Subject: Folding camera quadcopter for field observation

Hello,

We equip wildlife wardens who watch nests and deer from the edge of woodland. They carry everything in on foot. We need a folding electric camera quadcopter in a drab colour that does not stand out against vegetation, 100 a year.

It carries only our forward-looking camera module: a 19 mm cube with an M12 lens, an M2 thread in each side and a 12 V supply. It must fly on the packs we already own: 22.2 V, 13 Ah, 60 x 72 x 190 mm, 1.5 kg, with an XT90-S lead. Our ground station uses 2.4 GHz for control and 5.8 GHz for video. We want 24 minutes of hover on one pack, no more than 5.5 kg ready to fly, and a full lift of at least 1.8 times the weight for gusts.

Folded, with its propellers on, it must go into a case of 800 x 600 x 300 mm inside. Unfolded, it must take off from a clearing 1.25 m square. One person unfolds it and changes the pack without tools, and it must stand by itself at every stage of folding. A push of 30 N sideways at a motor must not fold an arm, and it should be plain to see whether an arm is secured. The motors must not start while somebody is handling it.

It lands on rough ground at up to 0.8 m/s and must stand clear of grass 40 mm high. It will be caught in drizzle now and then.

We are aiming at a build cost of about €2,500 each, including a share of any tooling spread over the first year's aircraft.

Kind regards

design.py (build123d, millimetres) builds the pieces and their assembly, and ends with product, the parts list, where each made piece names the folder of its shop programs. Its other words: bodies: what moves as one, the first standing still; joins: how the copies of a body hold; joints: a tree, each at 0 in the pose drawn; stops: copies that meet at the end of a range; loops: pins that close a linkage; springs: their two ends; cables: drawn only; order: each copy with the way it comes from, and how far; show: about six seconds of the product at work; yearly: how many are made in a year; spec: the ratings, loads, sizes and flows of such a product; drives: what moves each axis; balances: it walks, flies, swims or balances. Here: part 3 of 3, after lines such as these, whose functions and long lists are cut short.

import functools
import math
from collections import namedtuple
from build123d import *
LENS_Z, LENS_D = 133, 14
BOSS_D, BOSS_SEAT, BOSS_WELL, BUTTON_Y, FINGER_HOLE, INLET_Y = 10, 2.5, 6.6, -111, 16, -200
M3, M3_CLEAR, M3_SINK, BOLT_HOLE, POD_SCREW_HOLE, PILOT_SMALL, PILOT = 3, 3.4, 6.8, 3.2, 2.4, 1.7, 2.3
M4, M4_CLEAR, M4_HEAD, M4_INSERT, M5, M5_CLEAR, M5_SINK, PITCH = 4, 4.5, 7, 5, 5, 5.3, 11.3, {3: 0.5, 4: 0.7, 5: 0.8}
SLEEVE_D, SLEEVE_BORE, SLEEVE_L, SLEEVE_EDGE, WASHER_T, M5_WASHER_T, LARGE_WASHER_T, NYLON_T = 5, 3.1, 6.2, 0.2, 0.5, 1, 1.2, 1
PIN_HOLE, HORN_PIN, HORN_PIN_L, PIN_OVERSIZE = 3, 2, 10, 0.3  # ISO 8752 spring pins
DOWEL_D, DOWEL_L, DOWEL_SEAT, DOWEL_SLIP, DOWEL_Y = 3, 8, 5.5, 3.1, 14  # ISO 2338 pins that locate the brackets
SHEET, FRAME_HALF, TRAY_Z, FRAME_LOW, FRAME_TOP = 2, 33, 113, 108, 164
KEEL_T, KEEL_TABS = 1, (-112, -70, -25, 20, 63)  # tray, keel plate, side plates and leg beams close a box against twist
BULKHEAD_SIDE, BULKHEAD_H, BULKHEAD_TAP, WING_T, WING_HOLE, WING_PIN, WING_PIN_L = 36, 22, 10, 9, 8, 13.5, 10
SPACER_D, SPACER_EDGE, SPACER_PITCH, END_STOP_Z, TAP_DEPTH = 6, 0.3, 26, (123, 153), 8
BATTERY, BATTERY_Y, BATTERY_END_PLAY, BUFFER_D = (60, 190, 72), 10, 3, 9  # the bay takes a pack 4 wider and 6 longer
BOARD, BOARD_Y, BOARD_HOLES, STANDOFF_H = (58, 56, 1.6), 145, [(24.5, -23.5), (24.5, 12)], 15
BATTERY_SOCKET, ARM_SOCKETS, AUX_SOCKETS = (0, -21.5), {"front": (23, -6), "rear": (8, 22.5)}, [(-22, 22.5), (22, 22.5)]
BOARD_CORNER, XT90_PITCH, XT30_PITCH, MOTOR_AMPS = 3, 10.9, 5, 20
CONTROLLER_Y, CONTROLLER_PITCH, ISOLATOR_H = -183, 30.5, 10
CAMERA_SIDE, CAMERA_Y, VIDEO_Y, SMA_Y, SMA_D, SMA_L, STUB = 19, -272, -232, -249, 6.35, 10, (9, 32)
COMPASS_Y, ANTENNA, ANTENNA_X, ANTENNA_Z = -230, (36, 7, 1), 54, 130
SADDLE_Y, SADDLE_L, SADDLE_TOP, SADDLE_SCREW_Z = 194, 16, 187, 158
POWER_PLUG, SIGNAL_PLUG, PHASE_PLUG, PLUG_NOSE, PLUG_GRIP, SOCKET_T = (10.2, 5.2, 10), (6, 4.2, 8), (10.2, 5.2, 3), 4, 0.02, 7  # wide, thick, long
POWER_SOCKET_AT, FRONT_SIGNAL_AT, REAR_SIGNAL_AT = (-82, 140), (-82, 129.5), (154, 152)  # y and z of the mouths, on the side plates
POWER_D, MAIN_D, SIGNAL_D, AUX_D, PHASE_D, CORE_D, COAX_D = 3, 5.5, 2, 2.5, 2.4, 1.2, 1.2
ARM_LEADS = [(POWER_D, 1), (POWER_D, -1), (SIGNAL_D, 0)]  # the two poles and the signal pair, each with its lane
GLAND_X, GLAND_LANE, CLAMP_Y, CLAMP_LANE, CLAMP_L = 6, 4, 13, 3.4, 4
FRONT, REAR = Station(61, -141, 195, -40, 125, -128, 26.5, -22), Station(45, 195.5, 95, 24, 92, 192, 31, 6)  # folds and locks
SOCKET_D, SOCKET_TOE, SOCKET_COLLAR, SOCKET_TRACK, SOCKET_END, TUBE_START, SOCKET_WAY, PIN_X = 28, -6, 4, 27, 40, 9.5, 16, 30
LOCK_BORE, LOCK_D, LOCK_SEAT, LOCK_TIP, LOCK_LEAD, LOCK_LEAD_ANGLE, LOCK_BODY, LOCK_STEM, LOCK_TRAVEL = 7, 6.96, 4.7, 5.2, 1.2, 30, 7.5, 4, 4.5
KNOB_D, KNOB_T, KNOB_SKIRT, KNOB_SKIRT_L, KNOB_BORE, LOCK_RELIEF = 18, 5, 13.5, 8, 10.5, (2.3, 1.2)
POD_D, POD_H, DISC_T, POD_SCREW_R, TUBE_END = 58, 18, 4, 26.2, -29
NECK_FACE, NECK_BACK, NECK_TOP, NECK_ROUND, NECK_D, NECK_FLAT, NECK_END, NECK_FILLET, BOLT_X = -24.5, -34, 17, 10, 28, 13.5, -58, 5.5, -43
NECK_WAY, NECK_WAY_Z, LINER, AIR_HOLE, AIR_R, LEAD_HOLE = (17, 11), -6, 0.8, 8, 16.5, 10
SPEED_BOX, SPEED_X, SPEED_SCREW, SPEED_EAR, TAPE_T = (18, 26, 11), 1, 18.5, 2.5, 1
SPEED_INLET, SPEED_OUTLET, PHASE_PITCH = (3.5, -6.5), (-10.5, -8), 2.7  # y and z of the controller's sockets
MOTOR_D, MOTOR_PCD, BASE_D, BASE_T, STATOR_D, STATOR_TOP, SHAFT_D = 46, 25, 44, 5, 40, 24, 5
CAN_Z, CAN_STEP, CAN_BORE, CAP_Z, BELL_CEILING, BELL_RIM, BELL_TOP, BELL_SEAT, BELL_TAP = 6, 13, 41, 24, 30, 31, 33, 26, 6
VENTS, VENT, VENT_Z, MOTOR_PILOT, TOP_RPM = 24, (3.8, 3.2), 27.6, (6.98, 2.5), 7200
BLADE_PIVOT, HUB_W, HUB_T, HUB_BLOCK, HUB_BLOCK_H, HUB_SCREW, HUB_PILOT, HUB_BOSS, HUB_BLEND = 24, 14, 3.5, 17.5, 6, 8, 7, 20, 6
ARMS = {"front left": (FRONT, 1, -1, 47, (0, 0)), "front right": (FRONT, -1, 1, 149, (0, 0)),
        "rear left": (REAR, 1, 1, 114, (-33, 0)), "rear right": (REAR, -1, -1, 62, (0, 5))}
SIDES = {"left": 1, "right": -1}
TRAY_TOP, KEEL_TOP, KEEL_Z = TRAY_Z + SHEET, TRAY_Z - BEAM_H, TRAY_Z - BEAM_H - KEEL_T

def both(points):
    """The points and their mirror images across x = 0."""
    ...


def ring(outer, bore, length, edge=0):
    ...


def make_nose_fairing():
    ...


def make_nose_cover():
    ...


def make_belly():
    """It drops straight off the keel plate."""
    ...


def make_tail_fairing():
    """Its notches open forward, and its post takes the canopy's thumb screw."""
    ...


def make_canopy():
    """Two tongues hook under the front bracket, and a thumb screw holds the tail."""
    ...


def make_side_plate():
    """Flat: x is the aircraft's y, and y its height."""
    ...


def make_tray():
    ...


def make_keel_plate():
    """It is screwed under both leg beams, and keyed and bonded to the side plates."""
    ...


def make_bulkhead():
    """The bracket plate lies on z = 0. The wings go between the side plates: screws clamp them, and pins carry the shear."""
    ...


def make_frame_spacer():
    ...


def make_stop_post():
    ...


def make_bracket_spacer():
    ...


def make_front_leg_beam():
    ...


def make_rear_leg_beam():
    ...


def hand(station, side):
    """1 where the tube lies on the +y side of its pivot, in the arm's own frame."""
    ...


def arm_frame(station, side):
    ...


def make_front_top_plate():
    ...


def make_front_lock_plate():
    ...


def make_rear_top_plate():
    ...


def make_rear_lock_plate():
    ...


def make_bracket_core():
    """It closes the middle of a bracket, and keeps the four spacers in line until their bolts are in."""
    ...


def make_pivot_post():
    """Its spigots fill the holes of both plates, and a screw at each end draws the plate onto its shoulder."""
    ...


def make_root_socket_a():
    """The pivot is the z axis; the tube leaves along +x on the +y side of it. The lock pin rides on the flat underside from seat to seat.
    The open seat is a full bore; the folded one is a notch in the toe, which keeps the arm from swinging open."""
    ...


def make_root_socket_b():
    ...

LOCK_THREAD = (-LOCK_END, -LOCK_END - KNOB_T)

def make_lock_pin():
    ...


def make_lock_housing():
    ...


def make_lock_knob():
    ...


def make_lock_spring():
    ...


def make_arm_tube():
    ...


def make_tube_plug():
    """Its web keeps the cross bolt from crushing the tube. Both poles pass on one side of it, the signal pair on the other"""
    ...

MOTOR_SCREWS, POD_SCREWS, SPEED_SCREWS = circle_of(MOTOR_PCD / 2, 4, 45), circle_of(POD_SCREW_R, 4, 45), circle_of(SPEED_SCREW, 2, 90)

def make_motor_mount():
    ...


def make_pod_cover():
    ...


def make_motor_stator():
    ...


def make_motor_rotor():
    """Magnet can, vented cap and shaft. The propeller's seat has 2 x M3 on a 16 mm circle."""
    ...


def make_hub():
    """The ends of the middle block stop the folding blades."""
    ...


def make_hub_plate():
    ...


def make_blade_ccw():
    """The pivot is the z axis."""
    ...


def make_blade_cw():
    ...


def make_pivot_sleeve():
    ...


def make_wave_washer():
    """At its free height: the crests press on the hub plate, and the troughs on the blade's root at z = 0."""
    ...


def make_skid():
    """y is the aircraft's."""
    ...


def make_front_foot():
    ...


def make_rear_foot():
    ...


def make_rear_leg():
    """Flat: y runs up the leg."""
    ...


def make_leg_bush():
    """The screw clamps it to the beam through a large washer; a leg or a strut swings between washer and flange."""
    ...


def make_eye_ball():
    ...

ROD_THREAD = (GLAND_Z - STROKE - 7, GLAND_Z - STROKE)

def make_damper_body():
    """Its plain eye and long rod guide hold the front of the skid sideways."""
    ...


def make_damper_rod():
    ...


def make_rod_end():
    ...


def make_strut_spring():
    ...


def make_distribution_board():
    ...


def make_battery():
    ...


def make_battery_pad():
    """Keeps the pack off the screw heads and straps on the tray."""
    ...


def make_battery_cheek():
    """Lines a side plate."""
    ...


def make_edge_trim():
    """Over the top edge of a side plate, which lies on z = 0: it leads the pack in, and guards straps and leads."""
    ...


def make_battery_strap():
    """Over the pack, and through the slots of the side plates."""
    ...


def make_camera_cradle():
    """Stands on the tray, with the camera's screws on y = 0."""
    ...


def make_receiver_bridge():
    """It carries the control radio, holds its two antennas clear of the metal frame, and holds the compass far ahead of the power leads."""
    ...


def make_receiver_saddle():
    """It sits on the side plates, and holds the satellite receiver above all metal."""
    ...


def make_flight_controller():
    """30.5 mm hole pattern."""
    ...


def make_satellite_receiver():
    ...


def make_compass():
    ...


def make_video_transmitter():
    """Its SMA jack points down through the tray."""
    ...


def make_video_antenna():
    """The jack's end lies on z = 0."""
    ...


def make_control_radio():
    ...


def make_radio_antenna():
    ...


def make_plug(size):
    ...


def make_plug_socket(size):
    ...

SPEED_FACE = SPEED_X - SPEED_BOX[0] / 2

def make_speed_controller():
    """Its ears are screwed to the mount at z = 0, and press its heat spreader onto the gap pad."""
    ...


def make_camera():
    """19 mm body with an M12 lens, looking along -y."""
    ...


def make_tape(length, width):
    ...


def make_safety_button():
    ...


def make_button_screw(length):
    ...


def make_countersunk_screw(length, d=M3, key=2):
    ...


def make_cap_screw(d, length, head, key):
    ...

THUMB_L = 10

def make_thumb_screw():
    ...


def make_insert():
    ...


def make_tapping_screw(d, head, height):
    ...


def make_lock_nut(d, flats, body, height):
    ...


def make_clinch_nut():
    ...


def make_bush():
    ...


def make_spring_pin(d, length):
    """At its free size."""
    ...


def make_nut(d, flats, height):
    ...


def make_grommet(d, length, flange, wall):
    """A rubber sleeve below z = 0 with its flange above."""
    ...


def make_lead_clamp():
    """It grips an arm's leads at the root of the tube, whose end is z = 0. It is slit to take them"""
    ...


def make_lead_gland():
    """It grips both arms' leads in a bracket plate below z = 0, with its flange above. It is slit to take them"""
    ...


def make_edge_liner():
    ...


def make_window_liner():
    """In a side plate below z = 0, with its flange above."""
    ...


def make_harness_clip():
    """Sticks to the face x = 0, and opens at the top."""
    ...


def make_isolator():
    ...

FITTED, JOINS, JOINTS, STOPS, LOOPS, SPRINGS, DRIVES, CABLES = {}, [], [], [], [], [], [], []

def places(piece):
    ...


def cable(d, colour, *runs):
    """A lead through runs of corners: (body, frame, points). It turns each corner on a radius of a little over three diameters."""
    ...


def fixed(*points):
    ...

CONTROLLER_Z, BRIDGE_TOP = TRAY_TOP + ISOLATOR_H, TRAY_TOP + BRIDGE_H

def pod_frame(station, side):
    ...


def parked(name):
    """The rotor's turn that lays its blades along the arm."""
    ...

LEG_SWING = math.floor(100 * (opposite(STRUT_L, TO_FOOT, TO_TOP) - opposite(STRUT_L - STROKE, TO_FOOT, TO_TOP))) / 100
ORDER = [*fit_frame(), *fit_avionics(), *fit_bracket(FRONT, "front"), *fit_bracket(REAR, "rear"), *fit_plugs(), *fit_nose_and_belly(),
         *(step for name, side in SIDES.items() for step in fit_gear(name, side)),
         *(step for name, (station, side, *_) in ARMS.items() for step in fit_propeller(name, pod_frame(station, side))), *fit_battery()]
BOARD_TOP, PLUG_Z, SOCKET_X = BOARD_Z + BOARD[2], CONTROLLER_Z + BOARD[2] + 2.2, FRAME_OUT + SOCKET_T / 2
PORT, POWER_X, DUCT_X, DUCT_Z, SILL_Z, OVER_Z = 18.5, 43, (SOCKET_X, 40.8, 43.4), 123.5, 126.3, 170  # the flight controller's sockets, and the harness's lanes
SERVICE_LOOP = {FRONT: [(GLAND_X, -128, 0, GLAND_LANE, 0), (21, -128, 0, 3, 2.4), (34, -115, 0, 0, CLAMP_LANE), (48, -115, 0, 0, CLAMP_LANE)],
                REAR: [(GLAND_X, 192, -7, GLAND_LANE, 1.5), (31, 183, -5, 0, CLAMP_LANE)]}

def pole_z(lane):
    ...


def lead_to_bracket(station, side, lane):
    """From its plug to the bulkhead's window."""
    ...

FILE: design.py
def wire_arm(name):
    station, side, *_ = ARMS[name]
    arm, way = f"{name} arm", hand(station, side)
    root, pod = arm_frame(station, side), pod_frame(station, side)
    for d, lane in ARM_LEADS:
        loop = [(side * x, y + lane * dy, station.z + z + lane * dz) for x, y, z, dy, dz in SERVICE_LOOP[station]]
        past_web = (4.6, 1.6 * lane - 4.8) if lane else (-4.4, -4)
        inlet, end = (SPEED_INLET[0] * (1 if lane else -1), SPEED_INLET[1] + lane * XT30_PITCH / 2), SPEED_FACE - (POWER_PLUG if lane else SIGNAL_PLUG)[2]
        cable(d, "black", fixed(*lead_to_bracket(station, side, lane), *loop),
              (arm, root, [(x, way * CLAMP_Y, lane * CLAMP_LANE) for x in (SOCKET_TOE, TUBE_START, PIN_X + 10)]),
              (arm, pod, [(BOLT_X - 20, *past_web), (BOLT_X + 9, *past_web), (NECK_FACE + 2, *inlet), (end, *inlet)]))
    (y, z), base = SPEED_OUTLET, DISC_T + CAN_Z + 2
    for k, colour in zip((-1, 0, 1), ("blue", "black", "red")):
        x = AIR_R + k * PHASE_PITCH
        cable(PHASE_D, colour, (arm, pod, [(x, y + PHASE_PLUG[2], z), (x, 0.6, z), (x, 0.6, base)]))


def wire_arm_feeds(side):
    """The frame's harness, from board and flight controller to the sockets on one side plate."""
    def lay(d, *points):
        cable(d, "black", fixed(*((side * x, y, z) for x, y, z in points)))

    (socket_x, socket_y), port = ARM_SOCKETS["front"], CONTROLLER_Y + PORT
    for lane in (1, -1):
        y, z, end = BOARD_Y + socket_y - lane * XT30_PITCH / 2, pole_z(lane), POWER_SOCKET_AT[0] + POWER_PLUG[2]
        lay(POWER_D, (socket_x, y, BOARD_TOP), (socket_x, y, OVER_Z), (POWER_X, y, OVER_Z), (POWER_X, y, z), (POWER_X, end + 24, z), (SOCKET_X, end + 4, z), (SOCKET_X, end, z))
    y, z = FRONT_SIGNAL_AT
    lay(SIGNAL_D, (10, port, PLUG_Z), (10, -146, z), (52, -113, z), (52, y + 17, z), (SOCKET_X, y + 17, z), (SOCKET_X, y + SIGNAL_PLUG[2], z))
    y, z = REAR_SIGNAL_AT
    lay(SIGNAL_D, (3.3, port, PLUG_Z), (3.3, -140, SILL_Z), (SOCKET_X, -113, SILL_Z), (SOCKET_X, -98, DUCT_Z), (SOCKET_X, 110, DUCT_Z), (SOCKET_X, 132, z), (SOCKET_X, y - SIGNAL_PLUG[2], z))


def wire_fuselage():
    pack_end, socket_y = BATTERY_Y + BATTERY[1] / 2, BOARD_Y + BATTERY_SOCKET[1]
    for x, colour in ((XT90_PITCH / 2, "red"), (-XT90_PITCH / 2, "black")):
        cable(MAIN_D, colour, fixed((x, pack_end, 182), (x, socket_y, 182), (x, socket_y, BOARD_TOP)))
    front, rear, back, (_, inner, outer) = CONTROLLER_Y - PORT, CONTROLLER_Y + PORT, CAMERA_Y + CAMERA_SIDE / 2, DUCT_X
    aux_x, aux_y, receiver_z, module_z = AUX_SOCKETS[1][0], BOARD_Y + AUX_SOCKETS[1][1], SADDLE_TOP + TAPE_T + 2, BRIDGE_TOP + TAPE_T + 1.3

    def over_the_side(x, duct, top):
        return [(x, aux_y, BOARD_TOP), (x, aux_y, top), (duct, aux_y, top), (duct, aux_y, DUCT_Z)]

    cable(AUX_D, "grey", fixed(*over_the_side(-aux_x, -inner, OVER_Z), (-inner, -98, DUCT_Z), (-inner, -115.5, SILL_Z), (-6.6, -143, SILL_Z), (-6.6, rear, PLUG_Z)))
    cable(SIGNAL_D, "grey", fixed((-8, SADDLE_Y - 15, receiver_z), (-8, aux_y, receiver_z), (-26, aux_y, receiver_z), (-outer, aux_y, OVER_Z + 2), (-outer, aux_y, DUCT_Z),
                                  (-outer, -98, DUCT_Z), (-outer, -117.5, SILL_Z), (-28, -130, SILL_Z), (-28, CONTROLLER_Y + 8, PLUG_Z), (-PORT, CONTROLLER_Y + 8, PLUG_Z)))
    cable(AUX_D, "orange", fixed(*over_the_side(aux_x, inner, OVER_Z), (inner, VIDEO_Y - 2, DUCT_Z), (24, VIDEO_Y - 2, TRAY_TOP + 2.5), (13, VIDEO_Y - 2, TRAY_TOP + 2.5)))
    cable(AUX_D, "orange", fixed(*over_the_side(aux_x - 3, outer, OVER_Z + 3), (outer, -210, DUCT_Z), (outer, -232, 128), (5, -248, LENS_Z), (5, back, LENS_Z)))
    cable(SIGNAL_D, "grey", fixed((-8, front, PLUG_Z), (-8, front - 8, PLUG_Z), (-8, front - 8, module_z), (-6, COMPASS_Y + 8, module_z)))
    for x, colour in ((7.7, "black"), (9, "red"), (10.3, "white")):
        cable(CORE_D, colour, fixed((x, front, PLUG_Z), (x, front - 8, PLUG_Z), (x, front - 8, module_z + 2), (x, CONTROLLER_Y - 10, module_z + 2)))
    for side in (1, -1):
        x = side * (ANTENNA_X + ANTENNA[2] + COAX_D / 2)
        cable(COAX_D, "black", fixed((side * 12, CONTROLLER_Y, module_z), (x, CONTROLLER_Y, module_z), (x, CONTROLLER_Y, ANTENNA_Z)))
    cable(SIGNAL_D, "red", fixed((0, rear, PLUG_Z), (0, BUTTON_Y, PLUG_Z), (0, BUTTON_Y, KEEL_Z + 16)))
    cable(SIGNAL_D, "yellow", fixed((0, back, LENS_Z), (0, VIDEO_Y - 6, LENS_Z), (0, VIDEO_Y - 6, TRAY_TOP + TAPE_T + 5.5)))


for arm_name in ARMS:
    wire_arm(arm_name)
for hull_side in SIDES.values():
    wire_arm_feeds(hull_side)
wire_fuselage()

if __name__ == "__main__":
    def copies(piece, name):
        return [spot * piece for spot in places(name)]

    assembly = Compound(children=[
        *copies(make_nose_fairing(), "Nose fairing"),  # Nose fairing
        *copies(make_nose_cover(), "Nose cover"),  # Nose cover
        *copies(make_belly(), "Belly"),  # Belly
        *copies(make_tail_fairing(), "Tail fairing"),  # Tail fairing
        *copies(make_canopy(), "Canopy"),  # Canopy
        *copies(make_side_plate(), "Side plate"),  # Side plate
        *copies(make_tray(), "Tray"),  # Tray
        *copies(make_keel_plate(), "Keel plate"),  # Keel plate
        *copies(make_bulkhead(), "Bulkhead"),  # Bulkhead
        *copies(make_frame_spacer(), "Frame spacer"),  # Frame spacer
        *copies(make_front_leg_beam(), "Front leg beam"),  # Front leg beam
        *copies(make_rear_leg_beam(), "Rear leg beam"),  # Rear leg beam
        *copies(make_front_top_plate(), "Front top plate"),  # Front top plate
        *copies(make_front_lock_plate(), "Front lock plate"),  # Front lock plate
        *copies(make_rear_top_plate(), "Rear top plate"),  # Rear top plate
        *copies(make_rear_lock_plate(), "Rear lock plate"),  # Rear lock plate
        *copies(make_bracket_spacer(), "Bracket spacer"),  # Bracket spacer
        *copies(make_bracket_core(), "Bracket core"),  # Bracket core
        *copies(make_pivot_post(), "Pivot post"),  # Pivot post
        *copies(make_stop_post(), "Stop post"),  # Stop post
        *copies(make_root_socket_a(), "Root socket A"),  # Root socket A
        *copies(make_root_socket_b(), "Root socket B"),  # Root socket B
        *copies(make_lock_housing(), "Lock housing"),  # Lock housing
        *copies(make_lock_pin(), "Lock pin"),  # Lock pin
        *copies(make_lock_knob(), "Lock knob"),  # Lock knob
        *copies(make_lock_spring(), "Lock spring"),  # Lock spring
        *copies(make_arm_tube(), "Arm tube"),  # Arm tube
        *copies(make_tube_plug(), "Tube plug"),  # Tube plug
        *copies(make_motor_mount(), "Motor mount"),  # Motor mount
        *copies(make_pod_cover(), "Pod cover"),  # Pod cover
        *copies(make_motor_stator(), "Motor stator"),  # Motor stator
        *copies(make_motor_rotor(), "Motor rotor"),  # Motor rotor
        *copies(make_hub(), "Propeller hub"),  # Propeller hub
        *copies(make_hub_plate(), "Hub plate"),  # Hub plate
        *copies(make_blade_ccw(), "Blade CCW"),  # Blade CCW
        *copies(make_blade_cw(), "Blade CW"),  # Blade CW
        *copies(make_pivot_sleeve(), "Pivot sleeve"),  # Pivot sleeve
        *copies(make_skid(), "Skid"),  # Skid
        *copies(make_front_foot(), "Front foot"),  # Front foot
        *copies(make_rear_foot(), "Rear foot"),  # Rear foot
        *copies(make_rear_leg(), "Rear leg"),  # Rear leg
        *copies(make_leg_bush(), "Leg bush"),  # Leg bush
        *copies(make_eye_ball(), "Rod end ball"),  # Rod end ball
        *copies(make_damper_body(), "Damper body"),  # Damper body
        *copies(make_damper_rod(), "Damper rod"),  # Damper rod
        *copies(make_rod_end(), "Rod end"),  # Rod end
        *copies(make_strut_spring(), "Strut spring"),  # Strut spring
        *copies(make_distribution_board(), "Distribution board"),  # Distribution board
        *copies(make_battery(), "Battery"),  # Battery
        *copies(make_battery_pad(), "Battery pad"),  # Battery pad
        *copies(make_battery_cheek(), "Battery cheek"),  # Battery cheek
        *copies(ring(BUFFER_D, SPACER_D, 2 * FRAME_HALF), "Battery buffer"),  # Battery buffer
        *copies(make_battery_strap(), "Battery strap"),  # Battery strap
        *copies(make_camera_cradle(), "Camera cradle"),  # Camera cradle
        *copies(make_receiver_bridge(), "Receiver bridge"),  # Receiver bridge
        *copies(make_receiver_saddle(), "Receiver saddle"),  # Receiver saddle
        *copies(make_flight_controller(), "Flight controller"),  # Flight controller
        *copies(make_satellite_receiver(), "Satellite receiver"),  # Satellite receiver
        *copies(make_compass(), "Compass"),  # Compass
        *copies(make_video_transmitter(), "Video transmitter"),  # Video transmitter
        *copies(make_video_antenna(), "Video antenna"),  # Video antenna
        *copies(make_control_radio(), "Control radio"),  # Control radio
        *copies(make_radio_antenna(), "Radio antenna"),  # Radio antenna
        *copies(make_speed_controller(), "Speed controller"),  # Speed controller
        *copies(make_plug(POWER_PLUG), "Power plug"),  # Power plug
        *copies(make_plug(SIGNAL_PLUG), "Signal plug"),  # Signal plug
        *copies(make_plug(PHASE_PLUG), "Phase plug"),  # Phase plug
        *copies(make_plug_socket(POWER_PLUG), "Power socket"),  # Power socket
        *copies(make_plug_socket(SIGNAL_PLUG), "Signal socket"),  # Signal socket
        *copies(make_camera(), "Camera"),  # Camera
        *copies(make_safety_button(), "Safety button"),  # Safety button
        *copies(make_nut(7, 10, 1.8), "Button nut"),  # Button nut
        *copies(make_tape(24, 24), "Thermal pad"),  # Thermal pad
        *copies(make_tape(SPEED_BOX[0], SPEED_BOX[1] - 2), "Gap pad"),  # Gap pad
        *copies(make_tape(16, 16), "Foam tape"),  # Foam tape
        *copies(make_thumb_screw(), "Thumb screw"),  # Thumb screw
        *copies(make_insert(), "Canopy insert"),  # Canopy insert
        *copies(make_nut(M3, 5.5, STANDOFF_H), "Board standoff"),  # Board standoff
        *copies(make_isolator(), "Isolator"),  # Isolator
        *copies(make_lead_clamp(), "Lead clamp"),  # Lead clamp
        *copies(make_lead_gland(), "Lead gland"),  # Lead gland

        *copies(make_grommet(LEAD_HOLE, DISC_T + BASE_T, LEAD_HOLE + 2, LINER), "Motor lead grommet"),  # Motor lead grommet
        *copies(make_edge_liner(), "Edge liner"),  # Edge liner
        *copies(make_window_liner(), "Window liner"),  # Window liner
        *copies(make_edge_trim(), "Edge trim"),  # Edge trim
        *copies(make_harness_clip(), "Harness clip"),  # Harness clip
        *copies(make_cap_screw(M5, 10, 8.5, 4), "Hinge screw, thread lock"),  # Hinge screw, thread lock
        *copies(ring(10, M5_CLEAR, M5_WASHER_T), "Pivot washer"),  # Pivot washer
        *copies(make_cap_screw(M4, 5, M4_HEAD, 3), "Fold stop screw, thread lock"),  # Fold stop screw, thread lock
        *copies(make_bush(), "Hinge bush"),  # Hinge bush
        *copies(make_spring_pin(PIN_HOLE, SOCKET_D), "Tube pin"),  # Tube pin
        *copies(make_spring_pin(PIN_HOLE, WING_PIN_L), "Wing pin"),  # Wing pin
        *copies(make_spring_pin(HORN_PIN, HORN_PIN_L), "Horn pin"),  # Horn pin
        *copies(ring(DOWEL_D, 0, DOWEL_L, 0.3), "Dowel pin"),  # Dowel pin
        *copies(make_button_screw(8), "Frame screw, thread lock"),  # Frame screw, thread lock
        *copies(make_button_screw(8), "Post screw, thread lock"),  # Post screw, thread lock
        *copies(make_button_screw(8), "Hub screw, thread lock"),  # Hub screw, thread lock
        *copies(make_button_screw(8), "Board screw"),  # Board screw
        *copies(make_button_screw(5), "Controller screw, thread lock"),  # Controller screw, thread lock
        *copies(make_countersunk_screw(16, M5, 3), "Leg screw, thread lock"),  # Leg screw, thread lock
        *copies(make_button_screw(12), "Pivot screw, thread lock"),  # Pivot screw, thread lock
        *copies(make_button_screw(16), "Foot bolt"),  # Foot bolt
        *copies(make_button_screw(30), "Cross bolt"),  # Cross bolt
        *copies(make_cap_screw(M3, 45, 5.5, 2.5), "Bracket bolt, thread lock"),  # Bracket bolt, thread lock
        *copies(make_countersunk_screw(45), "Flush bracket bolt, thread lock"),  # Flush bracket bolt, thread lock
        *copies(make_countersunk_screw(8), "Motor screw, thread lock"),  # Motor screw, thread lock
        *copies(make_cap_screw(2, 6, 3.8, 1.5), "Camera screw"),  # Camera screw
        *copies(make_button_screw(6), "Short screw, thread lock"),  # Short screw, thread lock
        *copies(make_button_screw(5), "Lock screw, thread lock"),  # Lock screw, thread lock
        *copies(make_tapping_screw(2.9, 5.5, 2.4), "Holder screw"),  # Holder screw
        *copies(make_tapping_screw(2.2, 4.2, 1.8), "Pod screw"),  # Pod screw
        *copies(make_lock_nut(M3, 5.5, 2.4, 4), "Lock nut"),  # Lock nut
        *copies(make_nut(M3, 5.5, 2.4), "Cross nut, thread lock"),  # Cross nut, thread lock
        *copies(make_clinch_nut(), "Clinch nut"),  # Clinch nut
        *copies(ring(7, 3.2, WASHER_T), "Washer"),  # Washer
        *copies(ring(15, M5_CLEAR, LARGE_WASHER_T), "Large washer"),  # Large washer
        *copies(ring(10, M5_CLEAR, NYLON_T), "Nylon washer"),  # Nylon washer
        *copies(make_wave_washer(), "Wave washer"),  # Wave washer
    ])

ALUMINIUM, HARD_ALUMINIUM = "aluminium 6061-T6", "aluminium 7075-T6"
STAINLESS, HARD_STAINLESS, SPRING_STAINLESS = "stainless steel 303", "stainless steel 420", "stainless spring steel 301"
BLACK, OLIVE, BRIGHT = "#1d1e20 anodised", "#3d4030 paint", "stainless steel 304"
MADE = {
    ("PA12", OLIVE): ["Nose fairing", "Nose cover", "Belly", "Tail fairing", "Canopy"],
    ("PA12", "#1d1e20 plastic"): ["Pod cover", "Tube plug", "Bracket core", "Camera cradle", "Receiver bridge", "Receiver saddle"],
    (ALUMINIUM, BLACK): ["Bulkhead", "Frame spacer", "Bracket spacer", "Root socket A", "Root socket B", "Motor mount", "Lock knob", "Front foot", "Rear foot", "Tray", "Keel plate"],
    (HARD_ALUMINIUM, BLACK): ["Side plate", "Front top plate", "Front lock plate", "Rear top plate", "Rear lock plate", "Pivot post", "Lock housing", "Propeller hub", "Hub plate",
                              "Front leg beam", "Rear leg beam", "Rear leg"],
    (STAINLESS, "blackened steel"): ["Stop post", "Leg bush"],
    (STAINLESS, BRIGHT): ["Pivot sleeve"],
    (HARD_STAINLESS, BRIGHT): ["Lock pin"],
    ("stainless steel 304", BRIGHT): ["Lock spring"],
    (SPRING_STAINLESS, "#1d1e20 paint"): ["Skid"],
    ("spring steel", "blackened steel"): ["Strut spring"],
    ("foam", "black rubber"): ["Battery pad", "Battery cheek"],
    ("FR4", "green plastic"): ["Distribution board"],
}
# What shows outside is blackened; it is stainless steel too, because of the drizzle
STANDARD = {
    BRIGHT: {"Board screw": "ISO7380 M3x8", "Short screw, thread lock": "ISO7380 M3x6", "Controller screw, thread lock": "ISO7380 M3x5", "Dowel pin": "ISO2338 3x8",
             "Motor screw, thread lock": "ISO10642 M3x8", "Camera screw": "ISO4762 M2x6", "Holder screw": "TAPPING 2.9x9.5", "Clinch nut": "CLINCH M3"},
    "blackened steel": {"Frame screw, thread lock": "ISO7380 M3x8", "Post screw, thread lock": "ISO7380 M3x8", "Lock screw, thread lock": "ISO7380 M3x5",
                        "Pivot screw, thread lock": "ISO7380 M3x12", "Foot bolt": "ISO7380 M3x16", "Cross bolt": "ISO7380 M3x30", "Cross nut, thread lock": "ISO4032 M3",
                        "Bracket bolt, thread lock": "ISO4762 M3x45", "Hinge screw, thread lock": "ISO4762 M5x10", "Pivot washer": "ISO7089 M5",
                        "Fold stop screw, thread lock": "ISO4762 M4x5", "Pod screw": "TAPPING 2.2x9.5", "Lock nut": "ISO10511 M3", "Washer": "ISO7089 M3",
                        "Hub screw, thread lock": "ISO7380 M3x8", "Flush bracket bolt, thread lock": "ISO10642 M3x45", "Leg screw, thread lock": "ISO10642 M5x16"},
    "black plastic": {"Nylon washer": "NYLON M5"},
    "brass C360": {"Canopy insert": "INSERT M4x6"},
}
MOTOR = "brushless outrunner motor 4116, 400 rpm/V, 22.2 V 500 W, sensorless, dynamically balanced"
BLADE = "folding propeller blade 15 x 5.2, carbon-filled nylon, in weight-matched pairs"
DAMPER = "black oil-filled damper with plain 10 mm eye and 5 mm rod, 80 mm between eyes, 15 mm stroke"
ROD_END = "damper ball end M4 with spring seat"


def unit(name, material, finish, grams, **more):
    return {"bought": name, "material": material, "finish": finish, "grams": grams, **more}


def thread(start, end, d=M3, pitch=0.5, male=False):
    return {"male": male, "d": d, "pitch": pitch, "from": start, "to": end}


PLANNED_THREADS = {"Lock pin": [thread([0, 0, LOCK_THREAD[0] - LOCK_RELIEF[1]], [0, 0, LOCK_THREAD[1]], male=True)], "Lock knob": [thread(*([0, 0, z] for z in LOCK_THREAD))]}
UNITS = {
    "Arm tube": unit("woven carbon tube 25 x 23, cut and drilled to order", "carbon fibre", "#232426 plastic", 35),
    "Motor stator": unit(MOTOR, ALUMINIUM, BLACK, 112, threads=[thread([x, y, 0], [x, y, BASE_T]) for x, y in MOTOR_SCREWS]),
    "Motor rotor": unit(MOTOR, ALUMINIUM, BLACK, 58, threads=[thread([x, y, BELL_TOP], [x, y, BELL_TOP - BELL_TAP]) for x, y in both([(HUB_SCREW, 0)])]),
    "Blade CCW": unit(f"{BLADE}, anticlockwise", "PA6-GF30", "#2b2c2e plastic", 11.5),
    "Blade CW": unit(f"{BLADE}, clockwise", "PA6-GF30", "#2b2c2e plastic", 11.5),
    "Damper body": unit(DAMPER, ALUMINIUM, BLACK, 15),
    "Damper rod": unit(DAMPER, "stainless steel 304", BRIGHT, 7, threads=[thread([0, 0, ROD_THREAD[1]], [0, 0, ROD_THREAD[0]], M4, PITCH[M4], True)]),
    "Rod end ball": unit(ROD_END, "stainless steel 304", BRIGHT, 0.9),
    "Rod end": unit(ROD_END, ALUMINIUM, BLACK, 4, threads=[thread([0, 0, ROD_THREAD[1]], [0, 0, ROD_THREAD[0] - 1], M4, PITCH[M4])]),
    "Safety button": unit("safety push button switch, 7 mm bush, 5 V", "plastic", "red plastic", 3, threads=[thread([0, 0, 3.5], [0, 0, -KEEL_T], 7, 0.75, True)]),
    "Button nut": unit("panel nut M7 x 0.75", "brass C360", BRIGHT, 0.7, threads=[thread([0, 0, 0], [0, 0, 1.8], 7, 0.75)]),
    "Battery": unit("lithium polymer battery 6S 22.2 V 13 Ah with 100 A fuse, protection, thermistor and anti-spark XT90-S lead", "plastic", "#30343c plastic", 1500),
    "Battery buffer": unit("silicone tube 6 x 9", "silicone", "black rubber", 2.5),
    "Battery strap": unit("hook-and-loop strap 20 x 400 with buckle", "fabric", "black fabric", 6, flexible=True),
    "Flight controller": unit("flight controller 5 V 2 W with gyroscopes, accelerometers and barometer", "FR4", "#a02020 plastic", 12),
    "Satellite receiver": unit("GNSS receiver module with patch antenna, 5 V 0.3 W", "FR4", "#b8a888 plastic", 16),
    "Compass": unit("three-axis compass module, 5 V 0.02 W", "FR4", "blue plastic", 1.5),
    "Video transmitter": unit("video transmitter 5.8 GHz with SMA jack, 12 V 4 W", "FR4", "#a02020 plastic", 8,
                              threads=[thread([0, SMA_Y - VIDEO_Y, -2], [0, SMA_Y - VIDEO_Y, -SMA_L], SMA_D, 0.706, True)]),
    "Video antenna": unit("stub antenna 5.8 GHz with SMA plug", "plastic", "black plastic", 4, threads=[thread([0, 0, 5], [0, 0, 0], SMA_D, 0.706)]),
    "Control radio": unit("diversity radio receiver 2.4 GHz with two coaxial sockets, 5 V 0.5 W", "FR4", "blue plastic", 4),
    "Radio antenna": unit("self-adhesive dipole antenna 2.4 GHz with coaxial lead", "FR4", "black plastic", 0.8),
    "Speed controller": unit("brushless speed controller (ESC) 6S 40 A with sockets and screw-on heat spreader", "FR4", "green plastic", 18),
    "Power plug": unit("XT30 plug, 30 A", "PA6", "yellow plastic", 1.2),
    "Power socket": unit("XT30 socket, 30 A", "PA6", "yellow plastic", 1.5),
    "Signal plug": unit("two-pole signal plug", "PA6", "white plastic", 0.3),
    "Signal socket": unit("two-pole signal socket", "PA6", "white plastic", 0.5),
    "Phase plug": unit("three-pole motor plug, 30 A", "PA6", "yellow plastic", 1),
    "Camera": unit("camera module 19 mm with M12 lens, 12 V 1.5 W", "plastic", "black plastic", 10,
                   threads=[thread([x, 0, 0], [x - math.copysign(4, x), 0, 0], 2, 0.4) for x in (CAMERA_SIDE / 2, -CAMERA_SIDE / 2)]),
    "Thermal pad": unit("adhesive thermal pad 24 x 24 x 1", "silicone", "grey rubber", 1.5),
    "Gap pad": unit("thermal gap pad 18 x 24 x 1, adhesive on one side", "silicone", "grey rubber", 1.1),
    "Foam tape": unit("double-sided foam tape 16 x 16 x 1", "foam", "grey rubber", 0.2),
    "Board standoff": unit("hexagon standoff M3 x 15", "PA6", "black plastic", 0.4, threads=[thread([0, 0, 0], [0, 0, STANDOFF_H])]),
    "Isolator": unit("rubber vibration damper 7 x 10, M3 both ends", "rubber", "black rubber", 1,
                     threads=[thread([0, 0, 0], [0, 0, 4.5]), thread([0, 0, ISOLATOR_H], [0, 0, ISOLATOR_H - 4.5])]),
    "Thumb screw": unit("knurled thumb screw DIN 464, M4 x 10, with locking patch", "stainless steel 303", "blackened steel", 8,
                        threads=[thread([0, 0, 0], [0, 0, -THUMB_L], M4, PITCH[M4], True)]),
    "Lead clamp": unit("EPDM slit grommet 16 mm for three leads", "rubber EPDM", "black rubber", 2),
    "Lead gland": unit("EPDM slit grommet 25 x 16 for six leads", "rubber EPDM", "black rubber", 1.6),
    "Motor lead grommet": unit("EPDM sleeve grommet 10 x 9", "rubber EPDM", "black rubber", 0.3),
    "Edge liner": unit("EPDM grommet strip", "rubber EPDM", "black rubber", 0.2),
    "Window liner": unit("EPDM grommet strip for 2 mm sheet", "rubber EPDM", "black rubber", 0.5),
    "Edge trim": unit("EPDM edge trim for 2 mm sheet", "rubber EPDM", "black rubber", 3.7),
    "Harness clip": unit("self-adhesive cable clip 28 x 13", "PA6", "black plastic", 0.9),
    "Wave washer": unit("light wave spring washer 5.3 x 10 x 0.2, 15 N at a height of 0.7", SPRING_STAINLESS, "blackened steel", 0.09, flexible=True),
    "Large washer": unit("large washer ISO 7093, M5", "stainless steel 304", "blackened steel", 1.4),
    "Tube pin": unit("spring pin ISO 8752, 3 x 28", SPRING_STAINLESS, "blackened steel", 1, flexible=True),
    "Wing pin": unit("spring pin ISO 8752, 3 x 10", SPRING_STAINLESS, BRIGHT, 0.35, flexible=True),
    "Horn pin": unit("spring pin ISO 8752, 2 x 10", SPRING_STAINLESS, "blackened steel", 0.16, flexible=True),
    "Hinge bush": unit("flanged polymer bush 10 x 12 x 10", "acetal (POM)", "dark grey plastic", 0.6),
}
BODIES = {"frame": []}
for piece_name, fitted in FITTED.items():
    for number, (body_name, _) in enumerate(fitted, 1):
        BODIES.setdefault(body_name, []).append(f"{piece_name}-{number}")


def for_arms(joint, value):
    return {f"{name} {joint}": value(name) for name in ARMS}


SPREAD = {f"{name} blade {k}": -fold for name, (*_, folds) in ARMS.items() for k, fold in enumerate(folds, 1) if fold}  # the spin opens the blades

product = {
    "name": "Folding camera quadcopter drone",
    "yearly": 100,
    "pieces": {
        **{name: {"folder": name.lower().replace(" ", "_"), "material": material, "finish": finish, **({"threads": PLANNED_THREADS[name]} if name in PLANNED_THREADS else {})}
           for (material, finish), names in MADE.items() for name in names},
        **{name: {"bought": size, "finish": finish} for finish, sizes in STANDARD.items() for name, size in sizes.items()},
        **UNITS,
    },
    "bodies": BODIES,
    "joins": JOINS,
    "joints": JOINTS,
    "stops": STOPS,
    "loops": LOOPS,
    "springs": SPRINGS,
    "drives": DRIVES,
    "balances": True,
    "cables": CABLES,
    "order": ORDER,
    "show": [
        {"move": {**for_arms("rotor", lambda name: 180), **SPREAD}, "seconds": 0.5},
        {"move": for_arms("rotor", lambda name: 1440), "seconds": 1.8, "steady": True},
        {"move": {f"{name} leg": LEG_SWING for name in SIDES}, "seconds": 0.3},
        {"move": {f"{name} leg": 0 for name in SIDES}, "seconds": 0.3},
        {"move": {**for_arms("rotor", lambda name: 1440 + parked(name)), **for_arms("lock", lambda name: LOCK_TRAVEL)}, "seconds": 0.6},
        *({"move": {f"{end} {side} fold": station.fold for side in SIDES}, "seconds": 0.7} for end, station in (("front", FRONT), ("rear", REAR))),
        {"move": for_arms("lock", lambda name: 0), "seconds": 0.3},
        {"move": for_arms("lock", lambda name: LOCK_TRAVEL), "seconds": 0.3},
        {"move": for_arms("fold", lambda name: 0), "seconds": 1},
        {"move": for_arms("lock", lambda name: 0), "seconds": 0.2},
    ],
    "spec": {"grams": 4700, "volts": 22.2, "watts": 600, "run_hours": 0.4, "rpm": TOP_RPM, "use": "outdoor"},
}
